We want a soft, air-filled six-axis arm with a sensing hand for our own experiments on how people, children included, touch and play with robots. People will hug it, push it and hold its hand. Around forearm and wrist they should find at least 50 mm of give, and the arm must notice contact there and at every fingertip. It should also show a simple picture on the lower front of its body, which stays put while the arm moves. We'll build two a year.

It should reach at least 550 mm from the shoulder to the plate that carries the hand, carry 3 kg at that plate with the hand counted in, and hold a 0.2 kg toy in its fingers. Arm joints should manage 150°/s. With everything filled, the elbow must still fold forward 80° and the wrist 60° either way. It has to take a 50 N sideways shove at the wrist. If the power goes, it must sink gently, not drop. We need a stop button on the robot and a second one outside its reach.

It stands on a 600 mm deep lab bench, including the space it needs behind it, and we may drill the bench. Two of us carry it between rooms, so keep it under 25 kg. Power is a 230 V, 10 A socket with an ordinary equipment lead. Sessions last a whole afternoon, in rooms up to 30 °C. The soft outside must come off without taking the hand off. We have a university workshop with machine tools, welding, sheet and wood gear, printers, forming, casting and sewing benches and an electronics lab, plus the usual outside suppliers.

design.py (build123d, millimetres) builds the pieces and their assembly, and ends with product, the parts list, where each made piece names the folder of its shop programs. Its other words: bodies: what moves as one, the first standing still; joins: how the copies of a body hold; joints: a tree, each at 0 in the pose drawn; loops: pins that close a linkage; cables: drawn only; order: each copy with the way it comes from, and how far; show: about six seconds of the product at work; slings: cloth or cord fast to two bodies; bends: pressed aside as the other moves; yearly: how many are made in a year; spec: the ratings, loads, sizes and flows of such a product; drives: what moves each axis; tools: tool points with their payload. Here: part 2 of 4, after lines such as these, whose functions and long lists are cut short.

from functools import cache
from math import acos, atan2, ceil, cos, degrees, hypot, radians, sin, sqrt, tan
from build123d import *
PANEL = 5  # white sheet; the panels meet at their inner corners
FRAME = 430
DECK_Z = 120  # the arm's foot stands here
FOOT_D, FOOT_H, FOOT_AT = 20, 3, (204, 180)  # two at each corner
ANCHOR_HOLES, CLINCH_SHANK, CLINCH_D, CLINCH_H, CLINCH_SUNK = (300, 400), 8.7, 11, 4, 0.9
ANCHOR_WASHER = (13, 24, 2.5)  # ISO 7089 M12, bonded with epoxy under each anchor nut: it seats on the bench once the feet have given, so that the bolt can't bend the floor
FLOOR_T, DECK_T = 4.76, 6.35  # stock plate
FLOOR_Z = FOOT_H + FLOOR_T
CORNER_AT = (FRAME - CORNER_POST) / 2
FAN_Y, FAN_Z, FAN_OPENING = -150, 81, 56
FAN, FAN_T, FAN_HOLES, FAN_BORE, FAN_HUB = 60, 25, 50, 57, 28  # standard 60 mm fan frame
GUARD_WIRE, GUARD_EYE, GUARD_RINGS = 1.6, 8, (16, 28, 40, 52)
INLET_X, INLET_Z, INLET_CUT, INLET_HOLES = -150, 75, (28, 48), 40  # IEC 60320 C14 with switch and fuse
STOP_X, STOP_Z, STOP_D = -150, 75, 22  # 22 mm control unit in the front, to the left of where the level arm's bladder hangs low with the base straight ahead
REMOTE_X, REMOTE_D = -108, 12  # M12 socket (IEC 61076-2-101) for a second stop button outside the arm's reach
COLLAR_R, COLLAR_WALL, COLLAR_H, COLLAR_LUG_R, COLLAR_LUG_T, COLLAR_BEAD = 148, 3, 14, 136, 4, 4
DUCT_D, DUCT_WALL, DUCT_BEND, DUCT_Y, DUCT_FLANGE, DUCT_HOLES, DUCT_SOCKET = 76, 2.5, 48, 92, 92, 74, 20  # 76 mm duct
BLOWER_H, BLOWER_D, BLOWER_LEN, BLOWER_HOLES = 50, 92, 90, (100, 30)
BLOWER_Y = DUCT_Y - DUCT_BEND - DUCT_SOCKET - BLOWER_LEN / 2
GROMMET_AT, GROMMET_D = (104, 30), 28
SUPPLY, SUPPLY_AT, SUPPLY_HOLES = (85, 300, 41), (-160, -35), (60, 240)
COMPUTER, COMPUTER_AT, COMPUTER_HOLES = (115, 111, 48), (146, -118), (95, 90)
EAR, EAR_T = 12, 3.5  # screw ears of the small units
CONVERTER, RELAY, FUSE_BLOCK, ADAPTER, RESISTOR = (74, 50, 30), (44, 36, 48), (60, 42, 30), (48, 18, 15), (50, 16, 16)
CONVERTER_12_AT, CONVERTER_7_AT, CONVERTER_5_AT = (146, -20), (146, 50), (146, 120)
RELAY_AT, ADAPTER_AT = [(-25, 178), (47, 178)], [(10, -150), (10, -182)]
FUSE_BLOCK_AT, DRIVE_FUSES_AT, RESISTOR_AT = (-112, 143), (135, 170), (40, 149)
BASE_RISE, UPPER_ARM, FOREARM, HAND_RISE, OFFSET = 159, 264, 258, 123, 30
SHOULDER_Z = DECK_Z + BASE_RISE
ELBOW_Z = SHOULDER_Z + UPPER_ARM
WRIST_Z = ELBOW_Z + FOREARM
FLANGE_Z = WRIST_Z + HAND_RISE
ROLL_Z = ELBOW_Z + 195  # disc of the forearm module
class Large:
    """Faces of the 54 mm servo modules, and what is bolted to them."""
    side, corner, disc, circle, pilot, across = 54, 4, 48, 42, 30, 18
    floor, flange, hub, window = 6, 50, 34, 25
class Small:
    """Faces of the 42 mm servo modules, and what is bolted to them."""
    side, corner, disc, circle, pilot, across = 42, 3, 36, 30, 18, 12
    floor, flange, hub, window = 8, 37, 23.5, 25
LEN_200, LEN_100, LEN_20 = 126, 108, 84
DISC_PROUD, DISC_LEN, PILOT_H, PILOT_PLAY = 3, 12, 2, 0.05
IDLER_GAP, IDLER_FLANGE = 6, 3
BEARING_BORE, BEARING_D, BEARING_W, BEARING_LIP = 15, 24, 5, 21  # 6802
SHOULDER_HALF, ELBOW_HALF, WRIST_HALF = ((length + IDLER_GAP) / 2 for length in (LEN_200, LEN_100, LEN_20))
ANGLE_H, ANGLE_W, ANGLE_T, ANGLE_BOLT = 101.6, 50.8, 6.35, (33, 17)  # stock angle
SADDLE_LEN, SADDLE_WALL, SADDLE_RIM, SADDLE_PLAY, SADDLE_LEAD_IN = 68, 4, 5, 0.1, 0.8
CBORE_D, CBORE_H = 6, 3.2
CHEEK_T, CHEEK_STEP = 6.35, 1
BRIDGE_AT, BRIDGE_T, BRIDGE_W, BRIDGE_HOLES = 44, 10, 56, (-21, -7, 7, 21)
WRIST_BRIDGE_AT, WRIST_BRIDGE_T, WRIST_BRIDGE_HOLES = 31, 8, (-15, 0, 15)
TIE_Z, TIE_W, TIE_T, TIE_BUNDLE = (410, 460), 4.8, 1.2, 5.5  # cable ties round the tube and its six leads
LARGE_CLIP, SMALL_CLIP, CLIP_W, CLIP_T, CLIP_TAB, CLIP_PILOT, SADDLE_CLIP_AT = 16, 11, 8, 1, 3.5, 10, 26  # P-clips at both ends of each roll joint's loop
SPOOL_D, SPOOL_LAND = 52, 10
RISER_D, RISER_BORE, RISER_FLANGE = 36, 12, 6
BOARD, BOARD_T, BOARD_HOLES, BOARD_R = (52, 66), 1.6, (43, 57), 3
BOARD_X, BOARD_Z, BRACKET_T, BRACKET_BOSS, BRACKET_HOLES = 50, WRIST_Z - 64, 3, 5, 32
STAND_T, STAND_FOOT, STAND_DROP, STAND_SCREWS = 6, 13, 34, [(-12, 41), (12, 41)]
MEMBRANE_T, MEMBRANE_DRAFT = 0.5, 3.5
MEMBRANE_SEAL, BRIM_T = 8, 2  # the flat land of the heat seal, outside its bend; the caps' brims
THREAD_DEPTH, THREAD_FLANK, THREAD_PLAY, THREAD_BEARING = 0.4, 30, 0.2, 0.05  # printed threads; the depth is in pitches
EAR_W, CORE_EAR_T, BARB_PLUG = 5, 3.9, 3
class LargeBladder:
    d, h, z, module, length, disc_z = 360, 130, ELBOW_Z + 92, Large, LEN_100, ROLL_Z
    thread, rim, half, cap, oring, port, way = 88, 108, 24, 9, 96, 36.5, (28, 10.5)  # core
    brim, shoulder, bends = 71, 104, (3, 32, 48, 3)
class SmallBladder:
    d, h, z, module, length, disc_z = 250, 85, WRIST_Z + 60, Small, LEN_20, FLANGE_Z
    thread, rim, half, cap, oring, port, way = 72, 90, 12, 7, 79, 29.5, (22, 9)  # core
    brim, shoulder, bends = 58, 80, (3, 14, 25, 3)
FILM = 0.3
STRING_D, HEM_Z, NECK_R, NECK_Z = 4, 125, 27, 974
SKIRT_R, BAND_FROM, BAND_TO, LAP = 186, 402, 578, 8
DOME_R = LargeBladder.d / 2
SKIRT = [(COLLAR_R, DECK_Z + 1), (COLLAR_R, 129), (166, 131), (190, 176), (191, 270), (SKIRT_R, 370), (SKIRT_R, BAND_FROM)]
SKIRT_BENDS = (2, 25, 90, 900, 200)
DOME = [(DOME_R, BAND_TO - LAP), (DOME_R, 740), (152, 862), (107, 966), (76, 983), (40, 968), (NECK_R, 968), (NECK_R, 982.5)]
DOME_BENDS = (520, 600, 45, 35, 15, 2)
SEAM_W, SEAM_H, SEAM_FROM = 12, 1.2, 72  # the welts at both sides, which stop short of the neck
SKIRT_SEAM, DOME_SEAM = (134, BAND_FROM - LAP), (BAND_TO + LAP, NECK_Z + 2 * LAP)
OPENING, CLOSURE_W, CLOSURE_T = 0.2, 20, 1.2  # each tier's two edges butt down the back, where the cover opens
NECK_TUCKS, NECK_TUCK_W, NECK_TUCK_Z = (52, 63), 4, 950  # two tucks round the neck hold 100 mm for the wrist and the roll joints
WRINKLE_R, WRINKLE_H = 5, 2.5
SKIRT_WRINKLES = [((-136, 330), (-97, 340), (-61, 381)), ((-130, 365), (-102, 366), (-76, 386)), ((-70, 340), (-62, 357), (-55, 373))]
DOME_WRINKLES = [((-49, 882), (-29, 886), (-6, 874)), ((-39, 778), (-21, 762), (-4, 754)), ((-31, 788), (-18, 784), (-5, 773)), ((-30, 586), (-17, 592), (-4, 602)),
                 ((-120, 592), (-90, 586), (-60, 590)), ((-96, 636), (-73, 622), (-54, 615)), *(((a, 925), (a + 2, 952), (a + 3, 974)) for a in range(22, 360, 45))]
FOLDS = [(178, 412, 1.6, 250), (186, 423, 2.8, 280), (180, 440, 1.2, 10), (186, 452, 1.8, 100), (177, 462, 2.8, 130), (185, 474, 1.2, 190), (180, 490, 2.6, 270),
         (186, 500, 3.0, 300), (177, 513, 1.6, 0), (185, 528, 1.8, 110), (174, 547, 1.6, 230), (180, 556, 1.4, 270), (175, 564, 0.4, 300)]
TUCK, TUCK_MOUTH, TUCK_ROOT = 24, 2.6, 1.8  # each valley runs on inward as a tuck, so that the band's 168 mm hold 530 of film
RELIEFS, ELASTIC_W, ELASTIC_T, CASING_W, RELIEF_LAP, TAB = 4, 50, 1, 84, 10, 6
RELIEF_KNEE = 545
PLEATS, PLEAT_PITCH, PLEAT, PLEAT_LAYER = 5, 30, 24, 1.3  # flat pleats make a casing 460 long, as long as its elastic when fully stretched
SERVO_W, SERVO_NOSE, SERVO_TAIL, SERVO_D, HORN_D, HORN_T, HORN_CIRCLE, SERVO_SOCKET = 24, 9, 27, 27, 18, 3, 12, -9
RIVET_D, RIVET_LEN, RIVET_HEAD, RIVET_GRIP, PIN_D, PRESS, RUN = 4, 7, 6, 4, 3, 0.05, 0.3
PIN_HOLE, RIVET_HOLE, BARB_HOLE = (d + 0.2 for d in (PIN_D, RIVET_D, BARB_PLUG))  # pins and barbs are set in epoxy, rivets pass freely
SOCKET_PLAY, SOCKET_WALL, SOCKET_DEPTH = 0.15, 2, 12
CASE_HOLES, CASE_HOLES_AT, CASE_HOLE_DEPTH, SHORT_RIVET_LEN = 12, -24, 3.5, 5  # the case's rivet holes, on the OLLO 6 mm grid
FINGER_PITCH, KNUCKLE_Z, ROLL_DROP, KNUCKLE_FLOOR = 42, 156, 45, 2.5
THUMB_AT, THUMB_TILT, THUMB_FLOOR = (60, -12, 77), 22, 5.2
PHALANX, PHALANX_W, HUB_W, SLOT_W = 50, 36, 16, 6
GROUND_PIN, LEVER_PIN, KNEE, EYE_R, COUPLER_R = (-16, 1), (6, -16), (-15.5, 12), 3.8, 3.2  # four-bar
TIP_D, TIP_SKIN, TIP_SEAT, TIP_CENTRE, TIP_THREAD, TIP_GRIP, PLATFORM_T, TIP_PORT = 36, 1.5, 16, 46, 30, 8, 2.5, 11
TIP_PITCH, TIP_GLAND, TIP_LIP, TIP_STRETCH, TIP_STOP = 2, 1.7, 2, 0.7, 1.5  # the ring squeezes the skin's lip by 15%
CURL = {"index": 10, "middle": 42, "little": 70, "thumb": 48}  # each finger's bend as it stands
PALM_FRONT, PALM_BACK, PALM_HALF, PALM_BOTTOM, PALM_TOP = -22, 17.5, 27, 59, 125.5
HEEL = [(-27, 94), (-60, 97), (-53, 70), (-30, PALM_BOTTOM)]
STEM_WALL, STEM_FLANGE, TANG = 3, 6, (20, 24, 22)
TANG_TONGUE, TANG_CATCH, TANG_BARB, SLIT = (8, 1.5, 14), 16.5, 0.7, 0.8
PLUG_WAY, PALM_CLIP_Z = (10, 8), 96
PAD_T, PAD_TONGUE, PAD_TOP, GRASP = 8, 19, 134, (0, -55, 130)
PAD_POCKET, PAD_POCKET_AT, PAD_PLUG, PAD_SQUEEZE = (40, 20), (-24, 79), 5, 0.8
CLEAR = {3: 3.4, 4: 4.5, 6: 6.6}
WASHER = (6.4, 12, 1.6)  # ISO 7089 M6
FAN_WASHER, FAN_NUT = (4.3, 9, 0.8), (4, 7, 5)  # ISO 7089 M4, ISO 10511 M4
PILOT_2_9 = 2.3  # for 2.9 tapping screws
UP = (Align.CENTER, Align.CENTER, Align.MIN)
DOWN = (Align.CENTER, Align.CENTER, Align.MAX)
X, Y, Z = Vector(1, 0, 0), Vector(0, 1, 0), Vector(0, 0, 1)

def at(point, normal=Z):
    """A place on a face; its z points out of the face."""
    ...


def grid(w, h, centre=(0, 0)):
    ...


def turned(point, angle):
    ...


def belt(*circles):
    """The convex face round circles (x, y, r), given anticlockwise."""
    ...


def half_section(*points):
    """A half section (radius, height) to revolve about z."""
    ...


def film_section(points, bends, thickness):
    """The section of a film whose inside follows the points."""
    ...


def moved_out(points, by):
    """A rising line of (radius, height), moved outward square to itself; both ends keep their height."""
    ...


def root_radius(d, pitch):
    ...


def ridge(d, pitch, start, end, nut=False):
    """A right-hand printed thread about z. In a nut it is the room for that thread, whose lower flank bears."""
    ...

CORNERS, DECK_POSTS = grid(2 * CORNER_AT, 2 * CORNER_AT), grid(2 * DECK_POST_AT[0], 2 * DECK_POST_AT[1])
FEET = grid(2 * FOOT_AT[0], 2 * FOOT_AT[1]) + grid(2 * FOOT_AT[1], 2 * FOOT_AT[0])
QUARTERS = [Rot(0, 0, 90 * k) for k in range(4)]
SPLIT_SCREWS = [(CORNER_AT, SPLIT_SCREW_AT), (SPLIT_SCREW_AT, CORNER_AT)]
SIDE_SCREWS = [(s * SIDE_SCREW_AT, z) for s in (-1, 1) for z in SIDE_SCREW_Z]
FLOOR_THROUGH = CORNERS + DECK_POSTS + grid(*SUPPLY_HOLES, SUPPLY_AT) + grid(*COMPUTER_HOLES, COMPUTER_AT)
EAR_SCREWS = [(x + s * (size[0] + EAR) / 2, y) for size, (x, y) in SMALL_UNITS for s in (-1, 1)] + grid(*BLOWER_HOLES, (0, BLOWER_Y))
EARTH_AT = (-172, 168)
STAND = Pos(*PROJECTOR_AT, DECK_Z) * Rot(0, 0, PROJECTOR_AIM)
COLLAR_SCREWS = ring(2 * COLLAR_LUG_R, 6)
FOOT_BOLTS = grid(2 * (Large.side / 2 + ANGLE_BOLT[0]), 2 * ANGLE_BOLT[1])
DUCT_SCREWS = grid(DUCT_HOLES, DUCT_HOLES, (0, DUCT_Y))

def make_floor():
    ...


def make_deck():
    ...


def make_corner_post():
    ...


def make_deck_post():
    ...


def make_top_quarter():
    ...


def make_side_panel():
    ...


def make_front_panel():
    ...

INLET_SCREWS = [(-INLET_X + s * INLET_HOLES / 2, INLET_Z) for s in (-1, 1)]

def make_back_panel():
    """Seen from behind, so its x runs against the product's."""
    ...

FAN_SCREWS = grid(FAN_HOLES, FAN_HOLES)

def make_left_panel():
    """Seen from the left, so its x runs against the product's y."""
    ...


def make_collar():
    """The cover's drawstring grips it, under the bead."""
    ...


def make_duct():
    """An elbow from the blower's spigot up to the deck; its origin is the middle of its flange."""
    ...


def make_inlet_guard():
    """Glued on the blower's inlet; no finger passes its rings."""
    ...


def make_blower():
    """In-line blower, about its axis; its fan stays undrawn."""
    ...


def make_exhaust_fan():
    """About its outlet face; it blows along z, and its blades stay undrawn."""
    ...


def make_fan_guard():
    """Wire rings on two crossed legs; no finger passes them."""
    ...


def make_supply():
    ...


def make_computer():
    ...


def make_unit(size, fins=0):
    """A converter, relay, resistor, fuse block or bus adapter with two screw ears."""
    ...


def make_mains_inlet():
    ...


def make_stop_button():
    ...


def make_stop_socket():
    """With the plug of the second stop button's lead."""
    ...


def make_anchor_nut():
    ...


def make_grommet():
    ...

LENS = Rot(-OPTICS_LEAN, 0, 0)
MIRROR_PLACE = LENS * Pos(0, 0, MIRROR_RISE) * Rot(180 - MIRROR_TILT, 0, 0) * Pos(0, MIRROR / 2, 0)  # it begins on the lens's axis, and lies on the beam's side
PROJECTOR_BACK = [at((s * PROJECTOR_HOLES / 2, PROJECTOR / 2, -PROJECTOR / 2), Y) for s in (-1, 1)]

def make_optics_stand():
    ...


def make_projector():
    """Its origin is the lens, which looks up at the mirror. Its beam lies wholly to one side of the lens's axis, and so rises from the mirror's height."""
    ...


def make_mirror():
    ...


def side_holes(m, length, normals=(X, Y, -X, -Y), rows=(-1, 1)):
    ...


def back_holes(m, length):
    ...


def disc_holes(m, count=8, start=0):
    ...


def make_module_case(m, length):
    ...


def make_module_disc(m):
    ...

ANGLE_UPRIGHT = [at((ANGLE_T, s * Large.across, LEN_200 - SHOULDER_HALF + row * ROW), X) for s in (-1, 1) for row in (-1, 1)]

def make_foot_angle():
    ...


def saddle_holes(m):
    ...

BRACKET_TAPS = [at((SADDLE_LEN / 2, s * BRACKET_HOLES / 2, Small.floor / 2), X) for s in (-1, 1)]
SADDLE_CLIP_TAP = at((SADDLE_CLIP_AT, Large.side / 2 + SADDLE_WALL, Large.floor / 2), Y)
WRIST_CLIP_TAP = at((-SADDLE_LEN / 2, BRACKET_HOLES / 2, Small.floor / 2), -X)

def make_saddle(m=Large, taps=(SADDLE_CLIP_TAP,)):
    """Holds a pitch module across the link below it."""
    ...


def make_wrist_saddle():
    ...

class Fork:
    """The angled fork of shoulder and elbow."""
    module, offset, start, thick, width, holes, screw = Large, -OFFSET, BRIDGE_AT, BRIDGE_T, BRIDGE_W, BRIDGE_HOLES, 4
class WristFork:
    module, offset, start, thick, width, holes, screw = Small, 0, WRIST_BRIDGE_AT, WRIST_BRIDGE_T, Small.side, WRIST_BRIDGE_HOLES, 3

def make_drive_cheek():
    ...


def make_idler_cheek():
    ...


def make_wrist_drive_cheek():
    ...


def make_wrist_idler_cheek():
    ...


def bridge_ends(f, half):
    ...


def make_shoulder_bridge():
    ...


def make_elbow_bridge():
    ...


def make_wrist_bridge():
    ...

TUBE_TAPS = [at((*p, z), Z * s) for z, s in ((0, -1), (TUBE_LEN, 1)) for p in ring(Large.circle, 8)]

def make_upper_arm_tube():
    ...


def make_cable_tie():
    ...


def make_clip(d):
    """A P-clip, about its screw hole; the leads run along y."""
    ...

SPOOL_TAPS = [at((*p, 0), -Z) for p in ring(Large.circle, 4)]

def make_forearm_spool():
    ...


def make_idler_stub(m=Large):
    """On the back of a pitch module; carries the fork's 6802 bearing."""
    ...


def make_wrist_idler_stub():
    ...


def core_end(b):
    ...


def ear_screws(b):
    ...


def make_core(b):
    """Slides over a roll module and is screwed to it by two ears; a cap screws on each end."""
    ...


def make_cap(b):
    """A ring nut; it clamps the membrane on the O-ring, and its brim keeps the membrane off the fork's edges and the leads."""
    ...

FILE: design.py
def membrane_line(b):
    """The inside of a filled membrane, from its sealed rim to its centre hole."""
    r, top = b.d / 2, b.h / 2 - MEMBRANE_T
    wall = r - MEMBRANE_SEAL - b.bends[-1]
    return [(r, 0), (wall, 0), (wall - MEMBRANE_DRAFT, top), (b.shoulder, top), (b.brim + 2, b.half), (b.thread / 2, b.half)], b.bends[::-1]


def make_membrane(b):
    """Drawn as filled."""
    with BuildPart() as membrane:
        revolve(film_section(*membrane_line(b), MEMBRANE_T), Axis.Z)
    return membrane.part


CORE_CLIP_HOLE = Pos(-35, 13, core_end(LargeBladder))


def make_large_core():
    with BuildPart() as core:
        add(make_core(LargeBladder))
        with Locations(CORE_CLIP_HOLE):
            Hole(PILOT_2_9 / 2, CLIP_PILOT)
    return core.part


def make_small_core():
    return make_core(SmallBladder)


def make_large_cap():
    return make_cap(LargeBladder)


def make_small_cap():
    return make_cap(SmallBladder)


def make_large_membrane():
    return make_membrane(LargeBladder)


def make_small_membrane():
    return make_membrane(SmallBladder)


# ---------------------------------------------------------------- cover, in the product's coordinates
# From string to string it holds 1420 mm of film. The outside of a bend asks 1090 with the elbow at 97, and 1270 with shoulder and wrist bent as well
def gathers(inset, past=0):
    """The body inside the gathered band, drawn in by inset."""
    level = (0, 0, 0)
    rings = [((SKIRT_R, BAND_FROM - LAP - past), level), ((SKIRT_R, BAND_FROM), level)]
    for k, (r, z, tilt, way) in enumerate(FOLDS):
        tuck = [(r, z - TUCK_MOUTH / 2), (r - TUCK, z - TUCK_ROOT / 2), (r - TUCK, z + TUCK_ROOT / 2), (r, z + TUCK_MOUTH / 2)]
        rings += [(p, (z, tilt, way)) for p in ([(r, z)] if k % 2 else tuck)]
    rings += [((DOME_R, BAND_TO - LAP), level), ((DOME_R, BAND_TO + past), level)]
    line, leans = zip(*rings)
    with BuildPart() as body:
        for (r, z), (middle, tilt, way) in zip(moved_out(line, -inset), leans):
            with BuildSketch(Plane(Pos(0, 0, middle) * Rot(0, 0, way) * Rot(0, tilt, 0) * Rot(0, 0, -way) * Pos(0, 0, z - middle))):
                Circle(r)
        loft(ruled=True)
    return body.part


def opening():
    """The cut down the back of a tier."""
    with BuildPart() as cut:
        Box(OPENING, 2 * SKIRT_R, 2 * NECK_Z, align=(Align.CENTER, Align.MIN, Align.MIN))
    return cut.part


def make_cover_band():
    """Spare film, gathered by the reliefs; it pays out as the arm bends. Its two ends meet under a rear casing, which is sewn to both."""
    with BuildPart() as band:
        add(gathers(0))
        add(gathers(FILM, 1), mode=Mode.SUBTRACT)
        add(opening(), rotation=(0, 0, 180 / RELIEFS), mode=Mode.SUBTRACT)
    return band.part


@cache
def filled(tier, lift=0, past=0):
    """The smooth body inside a tier, grown by lift, and running past its two hems."""
    line = [Vector(p) for p in tier.line]
    radii = [r + (lift if (b - a).cross(c - b).Z > 0 else -lift) for r, a, b, c in zip(tier.bends, line, line[1:], line[2:])]
    (r0, z0), *corners, (r1, z1) = moved_out(tier.line, lift)
    with BuildPart() as body:
        with BuildSketch(Plane.XZ):
            with BuildLine():
                FilletPolyline((r0, z0 - past), *corners, (r1, z1 + past), radius=radii)
                Polyline((r1, z1 + past), (0, z1 + past), (0, z0 - past), (r0, z0 - past))
            make_face()
        revolve(axis=Axis.Z)
    return body.part


class Skirt:
    line, bends, seam, wrinkles, tucks = SKIRT, SKIRT_BENDS, SKIRT_SEAM, SKIRT_WRINKLES, ()


class Dome:
    line, bends, seam, wrinkles, tucks = DOME, DOME_BENDS, DOME_SEAM, DOME_WRINKLES, NECK_TUCKS


def wrinkle(tier, places, lift):
    """A ridge that rises out of the film and sinks into it again."""
    centres = []
    for (angle, z), proud in zip(places, (-1, WRINKLE_H, -1)):
        out = Vector(turned((1, 0), angle))
        spot, normal = max(filled(tier).find_intersection_points(Axis((0, 0, z), out)), key=lambda hit: hit[0].dot(out))
        centres.append(spot + normal * (proud - WRINKLE_R))
    with BuildPart() as ridge:
        with BuildLine():
            path = ThreePointArc(*centres)
        with BuildSketch(Plane(path @ 0, x_dir=path.arc_center - path @ 0, z_dir=path % 0)):
            Circle(WRINKLE_R + lift)
        sweep()
    return ridge.part


def tucked(tier, lift, past=0):
    """The body inside a tier, with its tucks."""
    with BuildPart() as body:
        add(filled(tier, lift, past))
        for r in tier.tucks:
            with BuildSketch(Plane.XY.offset(NECK_TUCK_Z + lift)):
                Circle(r + NECK_TUCK_W / 2 - lift)
                Circle(r - NECK_TUCK_W / 2 + lift, mode=Mode.SUBTRACT)
            extrude(amount=2 * TUCK, mode=Mode.SUBTRACT)
    return body.part


def tier_body(tier, lift, past=0):
    """The same with its side seams and wrinkles."""
    with BuildPart() as welts:
        add(filled(tier, lift + SEAM_H))
        with Locations((0, 0, tier.seam[0] - lift)):
            Box(3 * SKIRT_R, SEAM_W + 2 * lift, tier.seam[1] - tier.seam[0] + 2 * lift, align=UP, mode=Mode.INTERSECT)
        Box(2 * (SEAM_FROM - lift), SKIRT_R, 2 * NECK_Z, align=UP, mode=Mode.SUBTRACT)
    with BuildPart() as body:
        add(tucked(tier, lift, past))
        add([welts.part, *(wrinkle(tier, places, lift) for places in tier.wrinkles)])
    return body.part


def make_tier(tier):
    with BuildPart() as film:
        add(tier_body(tier, FILM))
        add(tier_body(tier, 0, 1), mode=Mode.SUBTRACT)
        add(opening(), mode=Mode.SUBTRACT)
    return film.part


def make_cover_skirt():
    return make_tier(Skirt)


def make_cover_dome():
    return make_tier(Dome)


def make_closure(tier):
    """Hook-and-loop tape over the opening. Undone, it lets hem and neck pass the hand and the emptied bladders, and a hand reach valves and plugs"""
    with BuildPart() as tape:
        add(tucked(tier, FILM + CLOSURE_T))
        add(tucked(tier, FILM, 1), mode=Mode.SUBTRACT)
        with Locations((0, 0, tier.seam[0])):
            Box(CLOSURE_W, 2 * SKIRT_R, tier.seam[1] - tier.seam[0], align=(Align.CENTER, Align.MIN, Align.MIN), mode=Mode.INTERSECT)
    return tape.part


def relief_line():
    low, high = SKIRT_R + FILM, DOME_R + FILM
    return [(low, BAND_FROM - RELIEF_LAP), (low, RELIEF_KNEE), (high, BAND_TO - LAP), (high, BAND_TO - LAP + RELIEF_LAP)]


def casing_line():
    (low, start), *_, (high, end) = relief_line()
    over = moved_out(relief_line(), ELASTIC_T)
    under, middle, outer = (over[0][0] + k * PLEAT_LAYER for k in range(3))
    pleats = []
    for top in (start + k * PLEAT_PITCH for k in range(1, PLEATS + 1)):
        pleats += [(under, top - PLEAT_PITCH + 1), (outer, top - PLEAT - 1), (outer, top), (middle, top), (middle, top - PLEAT), (under, top - PLEAT)]
    return [(low, start - 2 * TAB), (low, start - TAB), (under, start - 1), *pleats, *over[1:3], (over[3][0], end + 1), (high, end + TAB), (high, end + 2 * TAB)]


def make_strip(line, thickness, width):
    with BuildPart() as strip:
        revolve(half_section(*line, *moved_out(line, thickness)[::-1]), Axis.Z)
        Box(2 * SKIRT_R, width, 2 * BAND_TO, align=(Align.MIN, Align.CENTER, Align.MIN), mode=Mode.INTERSECT)
    return strip.part


def make_relief_elastic():
    """Knitted elastic band that stretches to 2.4 times this length; the bent arm draws the rear ones to twice it."""
    return make_strip(relief_line(), ELASTIC_T, ELASTIC_W)


def make_relief_casing():
    """Its pleats pull out as the elastic stretches."""
    return make_strip(casing_line(), FILM, CASING_W)


# ---------------------------------------------------------------- hand: the small servo, about the face of its horn, nose toward +y
HORN_RIVETS = [Pos(0, s * HORN_CIRCLE / 2, RIVET_GRIP) for s in (-1, 1)]
THUMB_RIVETS = [Rot(0, 0, 90) * p for p in HORN_RIVETS]  # the thumb has no fork, so it takes all four
IDLER_RIVET = at((0, 0, -SERVO_D - RIVET_GRIP - 0.2), -Z)
CASE_RIVETS = [Pos(s * CASE_HOLES / 2, CASE_HOLES_AT, SOCKET_PLAY + SOCKET_WALL - HORN_T) for s in (-1, 1)]


def make_finger_servo_case():
    with BuildPart() as case:
        with BuildSketch(Plane.XY.offset(-HORN_T)) as outline:
            with Locations((0, (SERVO_NOSE - SERVO_TAIL) / 2)):
                Rectangle(SERVO_W, SERVO_NOSE + SERVO_TAIL)
            fillet(outline.vertices().group_by(Axis.Y)[-1], 3)
        extrude(amount=HORN_T - SERVO_D)
        with Locations((0, CASE_HOLES_AT, -HORN_T)), GridLocations(CASE_HOLES, 0, 2, 1):
            Hole((RIVET_D - PRESS) / 2, CASE_HOLE_DEPTH)
        Hole(3 + PILOT_PLAY, HORN_T + 8)
        with Locations((0, 0, -SERVO_D)):
            Hole((RIVET_D - PRESS) / 2, 4)
        with Locations((0, SERVO_SOCKET, -SERVO_D / 2)), GridLocations(SERVO_W, 0, 2, 1):  # three-pin sockets
            Box(8, 5, 9, mode=Mode.SUBTRACT)
    return case.part


def make_finger_servo_horn():
    with BuildPart() as horn:
        Cylinder(HORN_D / 2, HORN_T, align=DOWN)
        with PolarLocations(HORN_CIRCLE / 2, 4):
            Hole((RIVET_D - PRESS) / 2)
        Cylinder(3, HORN_T + 8, align=DOWN)
    return horn.part


@cache
def servo_socket():
    """The room that a servo slides into, tail first, and that of the two push rivets which lock it there."""
    with BuildPart() as room:
        with Locations((0, -SERVO_TAIL, -(SERVO_D + HORN_T) / 2)):
            Box(SERVO_W + 2 * SOCKET_PLAY, 2 * SERVO_TAIL, SERVO_D - HORN_T + 2 * SOCKET_PLAY, align=(Align.CENTER, Align.MIN, Align.CENTER))
        with Locations(*CASE_RIVETS):
            Cylinder(RIVET_HOLE / 2, SHORT_RIVET_LEN, align=DOWN)
    return room.part


# ---------------------------------------------------------------- hand: a finger, about its pitch axis (x); it points along z and closes toward -y
def across(half):
    """The place of a pitch module or servo whose disc lies at x = half."""
    return Location(Plane((half, 0, 0), x_dir=Y, z_dir=X))


PITCH_SERVO = across(SERVO_D / 2)
ROLL_HORN = Location(Plane((0, SERVO_D / 2, -ROLL_DROP), x_dir=-X, z_dir=Y))
THUMB_HORN = Pos(0, 0, -SERVO_TAIL - THUMB_FLOOR)


def make_cradle(floor):
    """Holds the pitch servo, and the ground pin of the four-bar."""
    w = SERVO_W / 2 + SOCKET_PLAY
    with BuildPart() as cradle:
        with BuildSketch(Plane.XY.offset(-SERVO_TAIL - floor)), Locations((-HORN_T / 2, 0)):
            RectangleRounded(SERVO_D - HORN_T + 2 * (SOCKET_PLAY + SOCKET_WALL), 2 * (w + SOCKET_WALL), 1.5)
        extrude(amount=floor + SOCKET_DEPTH)
        extrude(Plane.YZ * belt((*GROUND_PIN, EYE_R), (-w - 2.5, -SERVO_TAIL + 2, 1), (-w + 1, -SERVO_TAIL + 2, 1), (-w + 1, GROUND_PIN[1], 1)), HUB_W / 2, both=True)
        with Locations((0, *GROUND_PIN)):
            Box(SLOT_W, 4 * EYE_R, 4 * EYE_R, mode=Mode.SUBTRACT)
        with Locations(at((0, *GROUND_PIN), X)):
            Hole(PIN_HOLE / 2)
        with Locations(PITCH_SERVO):
            add(servo_socket(), mode=Mode.SUBTRACT)
    return cradle.part


def make_swing_knuckle():
    """Of index and little finger: a fork over the roll servo."""
    outer, left, right = SERVO_D / 2 + RIVET_GRIP, -14, 11
    with BuildPart() as knuckle:
        add(make_cradle(KNUCKLE_FLOOR))
        extrude(Plane.XZ * belt((0, -ROLL_DROP, HORN_D / 2 + 1), (right - 1, -SERVO_TAIL - 1, 1), (left + 1, -SERVO_TAIL - 1, 1)), outer, both=True)
        with Locations((0, -0.1, -SERVO_TAIL - KNUCKLE_FLOOR)):
            Box(2 * SERVO_D, SERVO_D + 0.2, SERVO_D, align=DOWN, mode=Mode.SUBTRACT)
        with Locations(*[ROLL_HORN * p for p in HORN_RIVETS]):
            Hole(RIVET_HOLE / 2, RIVET_GRIP)
        with Locations(ROLL_HORN * IDLER_RIVET):
            Hole((RIVET_D + RUN) / 2, RIVET_GRIP + 1)
    return knuckle.part


def make_middle_knuckle():
    """Its tang slides into the palm's channel."""
    (wide, thick, long), face, tip = TANG_TONGUE, TANG[1] / 2 - SOCKET_PLAY, 1 - TANG[2]
    top = Pos(0, 0, PALM_TOP - KNUCKLE_Z)
    with BuildPart() as knuckle:
        add(make_cradle(KNUCKLE_Z - SERVO_TAIL - PALM_TOP))
        with Locations(top):
            Box(TANG[0] - 2 * SOCKET_PLAY, 2 * face, -tip, align=DOWN)
        chamfer(knuckle.edges().group_by(Axis.Z)[0], 0.8)
        with Locations(top * Pos(0, 0, long - TANG_CATCH)):
            Cylinder(7, TANG[2], align=DOWN, mode=Mode.SUBTRACT)
            Box(wide + 2 * SLIT, TANG[1], TANG[2], align=(Align.CENTER, Align.MIN, Align.MAX), mode=Mode.SUBTRACT)
        with BuildSketch(Plane.YZ), Locations((0, PALM_TOP - KNUCKLE_Z)):
            barb = TANG[1] / 2 + TANG_BARB
            Polygon((face - thick, tip), (face - 0.3, tip), (barb, -TANG_CATCH - 0.8), (barb, -TANG_CATCH), (face, -TANG_CATCH), (face, long - TANG_CATCH), (face - thick, long - TANG_CATCH), align=None)
        extrude(amount=wide / 2, both=True)
    return knuckle.part


def make_thumb_knuckle():
    with BuildPart() as knuckle:
        add(make_cradle(THUMB_FLOOR))
        with Locations(*[THUMB_HORN * p * Pos(0, 0, THUMB_FLOOR - RIVET_GRIP) for p in HORN_RIVETS + THUMB_RIVETS]):
            CounterBoreHole(RIVET_HOLE / 2, (RIVET_HEAD + RUN) / 2, THUMB_FLOOR - RIVET_GRIP, THUMB_FLOOR)
    return knuckle.part


def make_phalanx():
    """The driven link."""
    heel, crown, waist = 10.5, 13, 28
    with BuildPart() as link:
        extrude(Plane.YZ * belt((0, 0, heel), (2, waist, crown), (0, PHALANX, crown)), PHALANX_W / 2, both=True)
        with BuildSketch(Plane.XY.offset(-heel)):
            RectangleRounded(PHALANX_W, 32, 11)
        extrude(amount=PHALANX + heel + crown, mode=Mode.INTERSECT)
        with BuildSketch(Plane.YZ.offset(SERVO_D / 2)):  # over the servo
            Polygon((-20, -20), (20, -20), (20, 12), (9.5, 12), (9.5, 21), (-20, 21), align=None)
        extrude(amount=-SERVO_D - 0.2, mode=Mode.SUBTRACT)
        with Locations((0, 9.5, 0)):  # slot for the coupler
            Box(SLOT_W + RUN, 30, PHALANX, align=(Align.CENTER, Align.MAX, Align.MIN), mode=Mode.SUBTRACT)
        with Locations((0, 0, PHALANX + LEVER_PIN[1] - EYE_R - 1.5)):  # round the last link's hub
            Box(HUB_W + RUN, 40, PHALANX, align=UP, mode=Mode.SUBTRACT)
        sunk = PHALANX_W / 2 - SERVO_D / 2 - RIVET_GRIP
        with Locations(*[PITCH_SERVO * p * Pos(0, 0, sunk) for p in HORN_RIVETS]):
            CounterBoreHole(RIVET_HOLE / 2, (RIVET_HEAD + RUN) / 2, sunk, RIVET_GRIP + 1)
        with Locations(at((-PHALANX_W / 2, 0, 0), -X)):
            CounterBoreHole((RIVET_D + RUN) / 2, RIVET_HEAD / 2 + RUN, sunk, RIVET_GRIP + 1)
        with Locations(at((0, 0, PHALANX), X)):
            Hole(PIN_HOLE / 2)
    return link.part


LEVER_END = (LEVER_PIN[0], PHALANX + LEVER_PIN[1])


def make_coupler():
    """As it lies in the straight finger; its knee clears the servo's nose."""
    with BuildPart() as coupler:
        for a, b in ((GROUND_PIN, KNEE), (KNEE, LEVER_END)):
            extrude(Plane.YZ * belt((*a, COUPLER_R), (*b, COUPLER_R)), (SLOT_W - RUN) / 2, both=True)
        with Locations(at((0, *GROUND_PIN), X), at((0, *LEVER_END), X)):
            Hole((PIN_D + RUN) / 2)
    return coupler.part


TIP_BARB = at((0, TIP_PORT, TIP_SEAT - PLATFORM_T), -Z)


def make_last_link():
    """About its own pivot: lever, seat and thread for the fingertip."""
    under, r, top = TIP_SEAT - PLATFORM_T, TIP_THREAD / 2, TIP_SEAT + TIP_GRIP
    land, root = TIP_SEAT + TIP_GLAND - 0.1, root_radius(TIP_THREAD, TIP_PITCH)
    with BuildPart() as link:
        extrude(Plane.YZ * belt((0, 0, 6), (*LEVER_PIN, EYE_R), (6, under, 1), (-8, under, 1)), HUB_W / 2, both=True)
        with Locations((0, 0, 6)):
            Box(SLOT_W, TIP_D, TIP_D, align=DOWN, mode=Mode.SUBTRACT)
        revolve(half_section((0, under), (TIP_D / 2 - 1, under), (TIP_D / 2, under + 1), (TIP_D / 2, TIP_SEAT), (r, TIP_SEAT), (r, land), (root, land), (root, top),
                             (r - 2.2, top), (r - 2.2, TIP_SEAT + 2), (0, TIP_SEAT + 2)), Axis.Z)
        with Locations((0, 0, TIP_SEAT + TIP_GLAND)):
            add(ridge(TIP_THREAD, TIP_PITCH, 0.3, TIP_GRIP - TIP_GLAND - 0.5))
        with Locations(at((0, 0, 0), X)):
            Hole((PIN_D + RUN) / 2)
        with Locations(at((0, *LEVER_PIN), X)):
            Hole(PIN_HOLE / 2)
        with Locations(TIP_BARB):
            Hole(BARB_HOLE / 2, PLATFORM_T + 2)
    return link.part


def make_tip_ring():
    """The fingertip's rigid thread. It screws down until its rim meets the last link, and so clamps the skin's lip airtight."""
    r, top, gland = TIP_D / 2 - TIP_SKIN + TIP_STRETCH / 2, TIP_SEAT + TIP_GRIP, TIP_SEAT + TIP_GLAND
    bore = root_radius(TIP_THREAD, TIP_PITCH) + THREAD_PLAY
    with BuildPart() as nut:
        revolve(half_section((bore, gland), (r - 0.3, gland), (r, gland + 0.3), (r, top + 0.5), (r - 1, top + TIP_STOP), (bore - TIP_STOP, top + TIP_STOP), (bore - TIP_STOP, top), (bore, top)), Axis.Z)
        with Locations((0, 0, gland)):
            add(ridge(TIP_THREAD, TIP_PITCH, -0.5, TIP_GRIP - TIP_GLAND - 0.2, nut=True), mode=Mode.SUBTRACT)
    return nut.part


def make_fingertip():
    """A soft air cell, stretched over its ring; a dent of 4 mm raises its pressure by 3 kPa."""
    r, lip = TIP_D / 2, TIP_SEAT + TIP_LIP
    inner, mouth = r - TIP_SKIN, TIP_THREAD / 2 + THREAD_PLAY
    with BuildPart() as tip:
        with BuildSketch(Plane.XZ):
            with BuildLine():
                Polyline((inner, TIP_CENTRE), (inner, lip), (mouth, lip), (mouth, TIP_SEAT), (r, TIP_SEAT), (r, TIP_CENTRE))
                CenterArc((0, TIP_CENTRE), r, 0, 90)
                CenterArc((0, TIP_CENTRE), inner, 0, 90)
                Line((0, TIP_CENTRE + r), (0, TIP_CENTRE + inner))
            make_face()
        revolve(axis=Axis.Z)
    return tip.part


def four_bar(curl):
    """How far the coupler and the last link have turned when the phalanx has turned by curl."""
    length = hypot(LEVER_END[0] - GROUND_PIN[0], LEVER_END[1] - GROUND_PIN[1])
    pivot, lever = turned((0, PHALANX), curl), hypot(*LEVER_PIN)
    dy, dz = GROUND_PIN[0] - pivot[0], GROUND_PIN[1] - pivot[1]
    span = hypot(dy, dz)
    last = degrees(atan2(dz, dy) + acos((lever**2 + span**2 - length**2) / (2 * lever * span)) - atan2(LEVER_PIN[1], LEVER_PIN[0]))
    pin = turned(LEVER_PIN, last)
    return degrees(atan2(pin[1] - dz, pin[0] - dy) - atan2(LEVER_END[1] - GROUND_PIN[1], LEVER_END[0] - GROUND_PIN[0])), last


# ---------------------------------------------------------------- hand: palm, about the flange
KNUCKLES = {"index": Pos(FINGER_PITCH, 0, KNUCKLE_Z), "middle": Pos(0, 0, KNUCKLE_Z), "little": Pos(-FINGER_PITCH, 0, KNUCKLE_Z),
            "thumb": Pos(*THUMB_AT) * Rot(-THUMB_TILT, 0, 0) * Rot(0, 90, 0)}
ROLL_SERVOS = {"index": KNUCKLES["index"] * ROLL_HORN * Rot(0, 0, 90), "little": KNUCKLES["little"] * ROLL_HORN * Rot(0, 0, -90),
               "thumb": Pos(*THUMB_AT) * Rot(0, 90, 0) * THUMB_HORN * Rot(0, 0, 180)}
PALM_CLIP_HOLE = at((0, PALM_BACK, PALM_CLIP_Z), Y)
PALM_SCREWS = [Pos(0, 0, STEM_FLANGE) * p for p in disc_holes(Small, 4, 45)]


def make_palm_frame():
    with BuildPart() as palm:
        with BuildSketch(Plane.XZ.offset(-PALM_BACK)) as outline:
            Polygon((PALM_HALF, PALM_BOTTOM), (PALM_HALF, PALM_TOP), (-PALM_HALF, PALM_TOP), *HEEL, align=None)
            fillet(outline.vertices().filter_by_position(Axis.X, -2 * PALM_HALF - 10, -PALM_HALF - 1), 9)
        extrude(amount=PALM_BACK - PALM_FRONT)
        chamfer(palm.edges().group_by(Axis.Y)[-1], 1.5)
        inside, bore = NECK_R - STEM_WALL, (Small.pilot + RUN) / 2
        revolve(half_section((bore, 0), (NECK_R - 1, 0), (NECK_R, 1), (NECK_R, PALM_BOTTOM + 2), (0, PALM_BOTTOM + 2), (0, PALM_BOTTOM), (inside, PALM_BOTTOM), (inside, STEM_FLANGE), (bore, STEM_FLANGE)), Axis.Z)
        with BuildSketch(Plane.XY.offset(PALM_BOTTOM)):  # tubes and cable leave the stem here ...
            Circle(inside)
            with Locations((0, PALM_BACK - inside)):
                Rectangle(2 * inside, 2 * inside, mode=Mode.SUBTRACT)
        extrude(amount=2, mode=Mode.SUBTRACT)
        with BuildSketch(Plane.XZ.offset(-NECK_R / 2)), Locations((0, 22)):  # ... and enter it here, under the cover's neck
            RectangleRounded(28, 22, 6)
        extrude(amount=-NECK_R, mode=Mode.SUBTRACT)
        with BuildSketch(Plane.XZ.offset(-PALM_FRONT)), Locations(PAD_POCKET_AT):  # pocket under the pad
            RectangleRounded(*PAD_POCKET, 8)
        extrude(amount=PALM_FRONT - PALM_BACK + 3, mode=Mode.SUBTRACT)
        with Locations((0, 0, PALM_TOP)):
            Box(*TANG, align=DOWN, mode=Mode.SUBTRACT)
        with Locations((0, PALM_BACK, PALM_TOP - TANG_CATCH + SOCKET_PLAY)):  # window for the tang's catch, where a blade frees it
            Box(TANG_TONGUE[0] + 1, PALM_BACK, TANG[2] - TANG_CATCH, align=DOWN, mode=Mode.SUBTRACT)
        with Locations(*ROLL_SERVOS.values()):
            add(servo_socket(), mode=Mode.SUBTRACT)
            with Locations(*CASE_RIVETS):
                Cylinder((RIVET_HEAD + RUN) / 2, RIVET_LEN, align=UP, mode=Mode.SUBTRACT)
        with Locations(ROLL_SERVOS["thumb"] * Pos(0, -HORN_D / 2 - 1, 0)):  # way for the thumb servo's horn
            Box(HORN_D + 2, SERVO_TAIL, 2 * HORN_T, align=(Align.CENTER, Align.MIN, Align.CENTER), mode=Mode.SUBTRACT)
        with Locations(ROLL_SERVOS["thumb"] * Pos(-SERVO_W / 2, SERVO_SOCKET - 3, -SERVO_D / 2)):  # slot from the front into the stem: the servo slides in with its lead plugged
            Box(2 * PLUG_WAY[1], 2 * SERVO_TAIL, PLUG_WAY[0], align=(Align.CENTER, Align.MIN, Align.CENTER), mode=Mode.SUBTRACT)
        with Locations(ROLL_SERVOS["little"] * Pos(SERVO_W / 2, SERVO_SOCKET, -SERVO_D / 2 - 5)):  # groove in the heel for the little finger's lead
            Box(12, 7, SERVO_D, align=(Align.MIN, Align.CENTER, Align.MIN), mode=Mode.SUBTRACT)
        with Locations(PALM_CLIP_HOLE):
            Hole(PILOT_2_9 / 2, CLIP_PILOT)
        with Locations(*PALM_SCREWS):
            Hole(CLEAR[3] / 2, STEM_FLANGE)
            Cylinder(3.1, PALM_TOP, align=UP, mode=Mode.SUBTRACT)
    return palm.part


def make_palm_pad():
    """Soft silicone; its plug locates it in the palm."""
    shelf = HEEL[0][1]
    with BuildPart() as pad:
        with BuildSketch() as outline:
            Polygon((PALM_HALF - 1, PALM_BOTTOM + 3), (PALM_HALF - 1, shelf), (PAD_TONGUE, PAD_TOP), (-PAD_TONGUE, PAD_TOP), (-PAD_TONGUE, shelf - 3), *HEEL[1:3], (HEEL[3][0] + 4, PALM_BOTTOM + 3), align=None)
            fillet(outline.vertices(), 9)
        extrude(amount=PAD_T)
        fillet(pad.edges().group_by(Axis.Z)[-1], PAD_T - 2)
        with BuildSketch(), Locations(PAD_POCKET_AT):
            RectangleRounded(*(side + PAD_SQUEEZE for side in PAD_POCKET), 8 + PAD_SQUEEZE / 2)
        extrude(amount=-PAD_PLUG)
    return pad.part


# ---------------------------------------------------------------- standard parts
HEADS = {"ISO4762": {3: (5.5, 3, 2.5), 4: (7, 4, 3), 6: (10, 6, 5)}, "ISO7380": {3: (5.7, 1.65, 2), 4: (7.6, 2.2, 2.5)}, "ISO10642": {4: (8.96, 2.48, 2.5)}, "TAPPING": {2.9: (5.5, 2.4, 2)}}

@cache
def make_screw(name):
    standard, size = name.split()
    d, length = map(float, size.lstrip("M").split("x"))
    head, high, key = HEADS[standard][d]
    r = head / 2
    crown = {"ISO4762": [(d / 2, 0), (r, 0), (r, 0.9 * high), (0.9 * r, high)], "ISO10642": [(d / 2, -high), (r, 0)]}.get(
        standard, [(d / 2, 0), (r, 0), (r, 0.15 * high), (0.88 * r, 0.45 * high), (0.45 * r, high)])
    with BuildPart() as screw:
        revolve(half_section((0, -length), (0.4 * d, -length), (d / 2, 0.12 * d - length), *crown, (0, crown[-1][1])), Axis.Z)
        with BuildSketch(Plane.XY.offset(crown[-1][1])):
            RegularPolygon(key / 2, 6, major_radius=False)
        extrude(amount=-0.55 * high, mode=Mode.SUBTRACT)
    return screw.part


def make_nut(d, flats, high):
    with BuildPart() as nut:
        with BuildSketch():
            RegularPolygon(flats / 2, 6, major_radius=False)
            Circle(d / 2, mode=Mode.SUBTRACT)
        extrude(amount=high)
    return nut.part


def make_round(*points):
    with BuildPart() as part:
        revolve(half_section(*points), Axis.Z)
    return part.part


def make_ring(bore, outside, width):
    return make_round((bore / 2, 0), (outside / 2, 0), (outside / 2, width), (bore / 2, width))


def make_cord_ring(bore, cord):
    with BuildPart() as part:
        Torus((bore + cord) / 2, cord / 2)
    return part.part


def make_pin(length):
    return make_round((0, 0), (1.2, 0), (PIN_D / 2, 0.3), (PIN_D / 2, length - 0.3), (1.2, length), (0, length))


def make_rivet(length):
    return make_round((0, -length), (1.6, -length), (RIVET_D / 2, 0.5 - length), (RIVET_D / 2, 0), (RIVET_HEAD / 2, 0), (RIVET_HEAD / 2, 0.6), (2.2, 1), (0, 1))


def make_barb():
    """For tube of 1/16 in bore."""
    return make_round((0.5, -4), (BARB_PLUG / 2, -4), (BARB_PLUG / 2, 0), (2.4, 0), (2.4, 1.5), (0.8, 1.5), (0.8, 4), (1.15, 4), (0.75, 6.5), (0.5, 6.5))


def make_fill_valve():
    return make_round((0, -4), (BARB_PLUG / 2, -4), (BARB_PLUG / 2, 0), (3.5, 0), (3.5, 7), (2.9, 7), (2.9, 13), (2.1, 13), (1.9, 7), (0, 7))


# ---------------------------------------------------------------- places
SHOULDER, ELBOW, WRIST = Pos(0, 0, SHOULDER_Z), Pos(0, -OFFSET, ELBOW_Z) * Rot(0, 0, 180), Pos(0, 0, WRIST_Z)
FORKS = {"shoulder": (SHOULDER, Fork, SHOULDER_HALF), "elbow": (ELBOW, Fork, ELBOW_HALF), "wrist": (WRIST, WristFork, WRIST_HALF)}
HAND = Pos(0, 0, FLANGE_Z)
MODULES = {"base": Pos(0, 0, DECK_Z + LEN_200), "shoulder": SHOULDER * across(SHOULDER_HALF), "elbow": ELBOW * across(ELBOW_HALF),
           "forearm": Pos(0, 0, ROLL_Z), "wrist": WRIST * across(WRIST_HALF), "hand": HAND * Rot(0, 0, 180)}
CASES = {j: place * Rot(0, 0, {"shoulder": -90, "elbow": 90, "wrist": -90}.get(j, 0)) for j, place in MODULES.items()}  # a pitch module's sockets face the back
SADDLES = {j: place * Pos(0, 0, -f.module.side / 2 - f.module.floor) for j, (place, f, _) in FORKS.items()}
BRIDGES = {j: place * Pos(0, f.offset, f.start) for j, (place, f, _) in FORKS.items()}
IDLER_CHEEKS = {j: place * across(-half - CHEEK_T) for j, (place, _, half) in FORKS.items()}
STUBS = {j: place * across(IDLER_GAP - half) * Rot(180, 0, 0) for j, (place, _, half) in FORKS.items()}
BEARINGS = [p * Pos(0, 0, IDLER_GAP) for p in STUBS.values()]
TUBE, SPOOL = (BRIDGES[j] * Pos(0, 0, BRIDGE_T) for j in ("shoulder", "elbow"))
ANGLES = [Rot(0, 0, a) * Pos(Large.side / 2, 0, DECK_Z) for a in (0, 180)]
SIDES = [q * Location(Plane.XZ.offset(FRAME / 2)) for q in QUARTERS]
FRONT, RIGHT, BACK, LEFT = SIDES
FAN_PLACE = LEFT * Pos(-FAN_Y, FAN_Z)
FAN_SEATS = [at((*p, -FAN_T), -Z) for p in FAN_SCREWS]
BOARD_PLACE = Pos(0, 0, BOARD_Z) * across(BOARD_X)
BLOWER = Pos(0, BLOWER_Y, FLOOR_Z + BLOWER_H) * Rot(90, 0, 0)
LARGE, SMALL = Pos(0, 0, LargeBladder.z), Pos(0, 0, SmallBladder.z)
BOTH_WAYS = [Rot(0, 0, 0), Rot(180, 0, 0)]
RELIEF_PLACES = [Rot(0, 0, 45 + k * 360 / RELIEFS) for k in range(RELIEFS)]
FINGERS = list(CURL)
KNUCKLE = {f: HAND * KNUCKLES[f] for f in FINGERS}
PHALANGES = {f: KNUCKLE[f] * Rot(CURL[f], 0, 0) for f in FINGERS}
COUPLERS = {f: KNUCKLE[f] * Pos(0, *GROUND_PIN) * Rot(four_bar(CURL[f])[0], 0, 0) * Pos(0, -GROUND_PIN[0], -GROUND_PIN[1]) for f in FINGERS}
LAST_LINKS = {f: PHALANGES[f] * Pos(0, 0, PHALANX) * Rot(four_bar(CURL[f])[1] - CURL[f], 0, 0) for f in FINGERS}
SERVO_CASES = [KNUCKLE[f] * PITCH_SERVO for f in FINGERS] + [HAND * p for p in ROLL_SERVOS.values()]
SERVO_HORNS = [PHALANGES[f] * PITCH_SERVO for f in FINGERS] + [KNUCKLE[f] * (THUMB_HORN if f == "thumb" else ROLL_HORN) for f in ROLL_SERVOS]


def lifted(place, holes, by=0):
    return [place * p * Pos(0, 0, by) for p in holes]


def upright(points, z, normal=Z):
    return [at((*p, z), normal) for p in points]


def clip_on(hole, toward):
    """The place of a clip on this screw hole, with its eye that way."""
    return Location(Plane(hole.position, x_dir=toward, z_dir=Plane(hole).z_dir))


LARGE_CLIPS = {"pedestal": clip_on(CASES["base"] * side_holes(Large, LEN_200, (Y,), (-1,))[0], Z), "turret": clip_on(SADDLES["shoulder"] * SADDLE_CLIP_TAP, -Z)}
SMALL_CLIPS = {"forearm": clip_on(LARGE * CORE_CLIP_HOLE, -X), "wrist link": clip_on(SADDLES["wrist"] * WRIST_CLIP_TAP, -Z),
               "hand link": clip_on(CASES["hand"] * side_holes(Small, LEN_20, (-Y,), (1,))[0], -X), "palm": clip_on(HAND * PALM_CLIP_HOLE, X)}


def clip_screw(kind, body):
    return kind, body, [{**LARGE_CLIPS, **SMALL_CLIPS}[body] * Pos(0, 0, 2 * CLIP_T)]


def fork_screws(joint):
    place, f, half = FORKS[joint]
    return lifted(BRIDGES[joint], bridge_ends(f, half), CHEEK_T - CHEEK_STEP)


KINDS = {"Cap screw M3x8": "ISO4762 M3x8", "Cap screw M3x12": "ISO4762 M3x12", "Cap screw M3x16": "ISO4762 M3x16", "Cap screw M4x12": "ISO4762 M4x12", "Cap screw M6x14": "ISO4762 M6x14",
         "Button screw M3x8": "ISO7380 M3x8", "Button screw M3x10": "ISO7380 M3x10", "Button screw M3x12": "ISO7380 M3x12", "Button screw M4x8": "ISO7380 M4x8", "Button screw M4x10": "ISO7380 M4x10",
         "Button screw M4x20": "ISO7380 M4x20", "Button screw M4x40": "ISO7380 M4x40", "Countersunk screw M4x16": "ISO10642 M4x16", "Short tapping screw": "TAPPING 2.9x9.5", "Long tapping screw": "TAPPING 2.9x13"}
# Each set of screws: its kind, the body that carries it, and its places. On the arm, those that clamp metal take threadlocker
SCREWS = {
    "floor": ("Button screw M4x10", "pedestal", upright(FLOOR_THROUGH, FOOT_H, -Z)),
    "ears": ("Button screw M4x8", "pedestal", upright(EAR_SCREWS, FLOOR_Z + EAR_T)),
    "earth": ("Button screw M4x8", "pedestal", upright([EARTH_AT], FLOOR_Z + EAR_T)),
    "deck": ("Countersunk screw M4x16", "pedestal", upright(DECK_POSTS, DECK_Z)),
    "duct": ("Long tapping screw", "pedestal", upright(DUCT_SCREWS, DECK_Z)),
    "inlet": ("Button screw M3x12", "pedestal", [BACK * Pos(*p, PANEL + EAR_T) for p in INLET_SCREWS]),
    "fan": ("Button screw M4x40", "pedestal", [FAN_PLACE * Pos(*p, PANEL + GUARD_WIRE) for p in FAN_SCREWS]),
    "sides": ("Button screw M4x10", "pedestal", [side * Pos(*p, PANEL) for side in SIDES for p in SIDE_SCREWS]),
    "top": ("Button screw M4x10", "pedestal", [q * Pos(*p, DECK_Z + PANEL) for q in QUARTERS for p in SPLIT_SCREWS]),
    "corners": ("Button screw M4x20", "pedestal", upright(CORNERS, DECK_Z + PANEL)),
    "collar": ("Button screw M4x10", "pedestal", upright(COLLAR_SCREWS, DECK_Z + COLLAR_LUG_T)),
    "stand": ("Button screw M4x10", "pedestal", [STAND * Pos(*p, PANEL) for p in STAND_SCREWS]),
    "projector": ("Button screw M3x12", "pedestal", lifted(STAND * LENS, PROJECTOR_BACK, STAND_T)),
    "angles": ("Cap screw M3x12", "pedestal", [a * p for a in ANGLES for p in ANGLE_UPRIGHT]),
    "foot": ("Cap screw M6x14", "pedestal", upright(FOOT_BOLTS, DECK_Z + ANGLE_T + WASHER[2])),
    "shoulder saddle": ("Cap screw M3x8", "turret", lifted(SADDLES["shoulder"], disc_holes(Large), Large.floor - CBORE_H)),
    "shoulder case": ("Button screw M3x10", "turret", lifted(SADDLES["shoulder"], saddle_holes(Large))),
    "shoulder stub": ("Button screw M3x8", "turret", lifted(STUBS["shoulder"], disc_holes(Large, 4, 45), IDLER_FLANGE)),
    "shoulder disc": ("Cap screw M3x12", "upper arm", lifted(MODULES["shoulder"], disc_holes(Large), CHEEK_T)),
    "shoulder fork": ("Cap screw M4x12", "upper arm", fork_screws("shoulder")),
    "tube": ("Cap screw M3x16", "upper arm", lifted(TUBE, TUBE_TAPS[:8], BRIDGE_T)),
    "elbow saddle": ("Cap screw M3x8", "upper arm", lifted(SADDLES["elbow"], disc_holes(Large), Large.floor - CBORE_H)),
    "elbow case": ("Button screw M3x10", "upper arm", lifted(SADDLES["elbow"], saddle_holes(Large))),
    "elbow stub": ("Button screw M3x8", "upper arm", lifted(STUBS["elbow"], disc_holes(Large, 4, 45), IDLER_FLANGE)),
    "elbow disc": ("Cap screw M3x12", "forearm", lifted(MODULES["elbow"], disc_holes(Large), CHEEK_T)),
    "elbow fork": ("Cap screw M4x12", "forearm", fork_screws("elbow")),
    "spool": ("Cap screw M3x16", "forearm", lifted(SPOOL, SPOOL_TAPS, BRIDGE_T)),
    "forearm case": ("Cap screw M3x16", "forearm", lifted(MODULES["forearm"], back_holes(Large, LEN_100), SPOOL_LAND)),
    "large core": ("Button screw M3x10", "forearm", lifted(LARGE, ear_screws(LargeBladder))),
    "riser": ("Cap screw M3x12", "wrist link", lifted(MODULES["forearm"], disc_holes(Large), RISER_FLANGE)),
    "wrist saddle": ("Button screw M3x10", "wrist link", lifted(SADDLES["wrist"], disc_holes(Small), Small.floor - CBORE_H)),
    "wrist case": ("Button screw M3x10", "wrist link", lifted(SADDLES["wrist"], saddle_holes(Small))),
    "wrist stub": ("Button screw M3x8", "wrist link", lifted(STUBS["wrist"], disc_holes(Small, 4, 45), IDLER_FLANGE)),
    "bracket": ("Cap screw M3x16", "wrist link", lifted(SADDLES["wrist"], BRACKET_TAPS, BOARD_X - BRACKET_BOSS - SADDLE_LEN / 2)),
    "board": ("Short tapping screw", "wrist link", [BOARD_PLACE * Pos(*p, BOARD_T) for p in grid(*BOARD_HOLES)]),
    "wrist disc": ("Cap screw M3x12", "hand link", lifted(MODULES["wrist"], disc_holes(Small), CHEEK_T)),
    "wrist fork": ("Cap screw M3x12", "hand link", fork_screws("wrist")),
    "hand case": ("Button screw M3x10", "hand link", lifted(HAND, back_holes(Small, LEN_20), WRIST_BRIDGE_T - CBORE_H)),
    "small core": ("Button screw M3x10", "hand link", lifted(SMALL, ear_screws(SmallBladder))),
    "palm": ("Cap screw M3x12", "palm", lifted(HAND, PALM_SCREWS)),
    **{f"{body} clip": clip_screw("Button screw M3x8", body) for body in ("pedestal", "turret", "wrist link", "hand link")},
    **{f"{body} clip": clip_screw("Short tapping screw", body) for body in ("forearm", "palm")},
}


def screws_of(kind):
    screw = make_screw(KINDS[kind])
    return [place * screw for k, _, places in SCREWS.values() if k == kind for place in places]


def each(places, part):
    return [place * part for place in places]


if __name__ == "__main__":
    assembly = Compound(children=[
        Pos(0, 0, FOOT_H) * make_floor(),  # Floor-1
        *each(upright(FEET, FOOT_H), make_round((0, -FOOT_H), (0.42 * FOOT_D, -FOOT_H), (FOOT_D / 2, 0), (0, 0))),  # Rubber foot
        *each(upright(grid(*ANCHOR_HOLES), FLOOR_Z), make_anchor_nut()),  # Anchor nut
        *each(upright(grid(*ANCHOR_HOLES), FOOT_H, -Z), make_ring(*ANCHOR_WASHER)),  # Anchor washer
        *each([q * Pos(CORNER_AT, CORNER_AT, FLOOR_Z) for q in QUARTERS], make_corner_post()),  # Corner post
        *each(upright(DECK_POSTS, FLOOR_Z), make_deck_post()),  # Deck post
        Pos(0, 0, DECK_Z - DECK_T) * make_deck(),  # Deck-1
        *each([q * Pos(0, 0, DECK_Z) for q in QUARTERS], make_top_quarter()),  # Top quarter
        FRONT * make_front_panel(),  # Front panel-1
        RIGHT * make_side_panel(),  # Side panel-1
        LEFT * make_left_panel(),  # Left panel-1
        FAN_PLACE * make_exhaust_fan(),  # Exhaust fan-1
        FAN_PLACE * Pos(0, 0, PANEL) * make_fan_guard(),  # Fan guard-1
        *each(lifted(FAN_PLACE, FAN_SEATS), make_ring(*FAN_WASHER)),  # Washer M4
        *each(lifted(FAN_PLACE, FAN_SEATS, FAN_WASHER[2]), make_nut(*FAN_NUT)),  # Lock nut M4
        BACK * make_back_panel(),  # Back panel-1
        BACK * Pos(-INLET_X, INLET_Z, PANEL) * make_mains_inlet(),  # Mains inlet-1
        *each([BACK * at((*p, 0), -Z) for p in INLET_SCREWS], make_nut(3, 5.5, 2.4)),  # Nut M3
        FRONT * Pos(STOP_X, STOP_Z, PANEL) * make_stop_button(),  # Stop button-1
        FRONT * at((STOP_X, STOP_Z, 0), -Z) * make_nut(STOP_D, 27, 5),  # Stop button nut-1
        BACK * Pos(-REMOTE_X, STOP_Z, PANEL) * make_stop_socket(),  # Stop socket-1
        BACK * at((-REMOTE_X, STOP_Z, 0), -Z) * make_nut(REMOTE_D, 17, 3),  # Stop socket nut-1
        Pos(*EARTH_AT, FLOOR_Z) * make_ring(CLEAR[4], 9, EAR_T),  # Earth tag-1
        Pos(*SUPPLY_AT, FLOOR_Z) * make_supply(),  # Supply-1
        Pos(*COMPUTER_AT, FLOOR_Z) * make_computer(),  # Computer-1
        Pos(*CONVERTER_12_AT, FLOOR_Z) * make_unit(CONVERTER, 8),  # Converter 12 V-1
        Pos(*CONVERTER_7_AT, FLOOR_Z) * make_unit(CONVERTER, 8),  # Converter 7 V-1
        Pos(*CONVERTER_5_AT, FLOOR_Z) * make_unit(CONVERTER, 8),  # Converter 5 V-1
        *each([Pos(*p, FLOOR_Z) for p in RELAY_AT], make_unit(RELAY)),  # Drive relay
        Pos(*RESISTOR_AT, FLOOR_Z) * make_unit(RESISTOR),  # Braking resistor-1
        Pos(*DRIVE_FUSES_AT, FLOOR_Z) * make_unit(FUSE_BLOCK, 5),  # Drive fuse block-1
        Pos(*FUSE_BLOCK_AT, FLOOR_Z) * make_unit(FUSE_BLOCK, 5),  # Fuse block-1
        *each([Pos(*p, FLOOR_Z) for p in ADAPTER_AT], make_unit(ADAPTER)),  # Bus adapter
        BLOWER * make_blower(),  # Blower-1
        BLOWER * at((0, 0, BLOWER_LEN / 2 + DUCT_SOCKET), -Z) * make_inlet_guard(),  # Inlet guard-1
        Pos(0, DUCT_Y, DECK_Z - DECK_T) * make_duct(),  # Duct-1
        Pos(*GROMMET_AT, DECK_Z - DECK_T) * make_grommet(),  # Grommet-1
        Pos(0, 0, DECK_Z) * make_collar(),  # Collar-1
        STAND * make_optics_stand(),  # Optics stand-1
        STAND * LENS * make_projector(),  # Projector-1
        STAND * MIRROR_PLACE * make_mirror(),  # Mirror-1
        *each(ANGLES, make_foot_angle()),  # Foot angle
        *each(upright(FOOT_BOLTS, DECK_Z + ANGLE_T), make_ring(*WASHER)),  # Washer M6
        *each([CASES["base"], CASES["shoulder"]], make_module_case(Large, LEN_200)),  # Servo 200 W case
        *each([MODULES["base"], MODULES["shoulder"]], make_module_disc(Large)),  # Servo 200 W output
        *each([CASES["elbow"], CASES["forearm"]], make_module_case(Large, LEN_100)),  # Servo 100 W case
        *each([MODULES["elbow"], MODULES["forearm"]], make_module_disc(Large)),  # Servo 100 W output
        *each([CASES["wrist"], CASES["hand"]], make_module_case(Small, LEN_20)),  # Servo 20 W case
        *each([MODULES["wrist"], MODULES["hand"]], make_module_disc(Small)),  # Servo 20 W output
        *each([SADDLES["shoulder"], SADDLES["elbow"]], make_saddle()),  # Saddle
        SADDLES["wrist"] * make_wrist_saddle(),  # Wrist saddle-1
        *each([STUBS["shoulder"], STUBS["elbow"]], make_idler_stub()),  # Idler stub
        STUBS["wrist"] * make_wrist_idler_stub(),  # Wrist idler stub-1
        *each(BEARINGS, make_ring(BEARING_BORE, 17.9, BEARING_W)),  # Bearing inner ring
        *each(BEARINGS, make_ring(18.1, BEARING_D, BEARING_W)),  # Bearing outer ring
        *each([MODULES["shoulder"], MODULES["elbow"]], make_drive_cheek()),  # Drive cheek
        *each([IDLER_CHEEKS["shoulder"], IDLER_CHEEKS["elbow"]], make_idler_cheek()),  # Idler cheek
        MODULES["wrist"] * make_wrist_drive_cheek(),  # Wrist drive cheek-1
        IDLER_CHEEKS["wrist"] * make_wrist_idler_cheek(),  # Wrist idler cheek-1
        BRIDGES["shoulder"] * make_shoulder_bridge(),  # Shoulder bridge-1
        BRIDGES["elbow"] * make_elbow_bridge(),  # Elbow bridge-1
        BRIDGES["wrist"] * make_wrist_bridge(),  # Wrist bridge-1
        TUBE * make_upper_arm_tube(),  # Upper arm tube-1
        *each([Pos(0, -OFFSET, z) for z in TIE_Z], make_cable_tie()),  # Cable tie
        *each(LARGE_CLIPS.values(), make_clip(LARGE_CLIP)),  # Large clip
        *each(SMALL_CLIPS.values(), make_clip(SMALL_CLIP)),  # Small clip
        SPOOL * make_forearm_spool(),  # Forearm spool-1
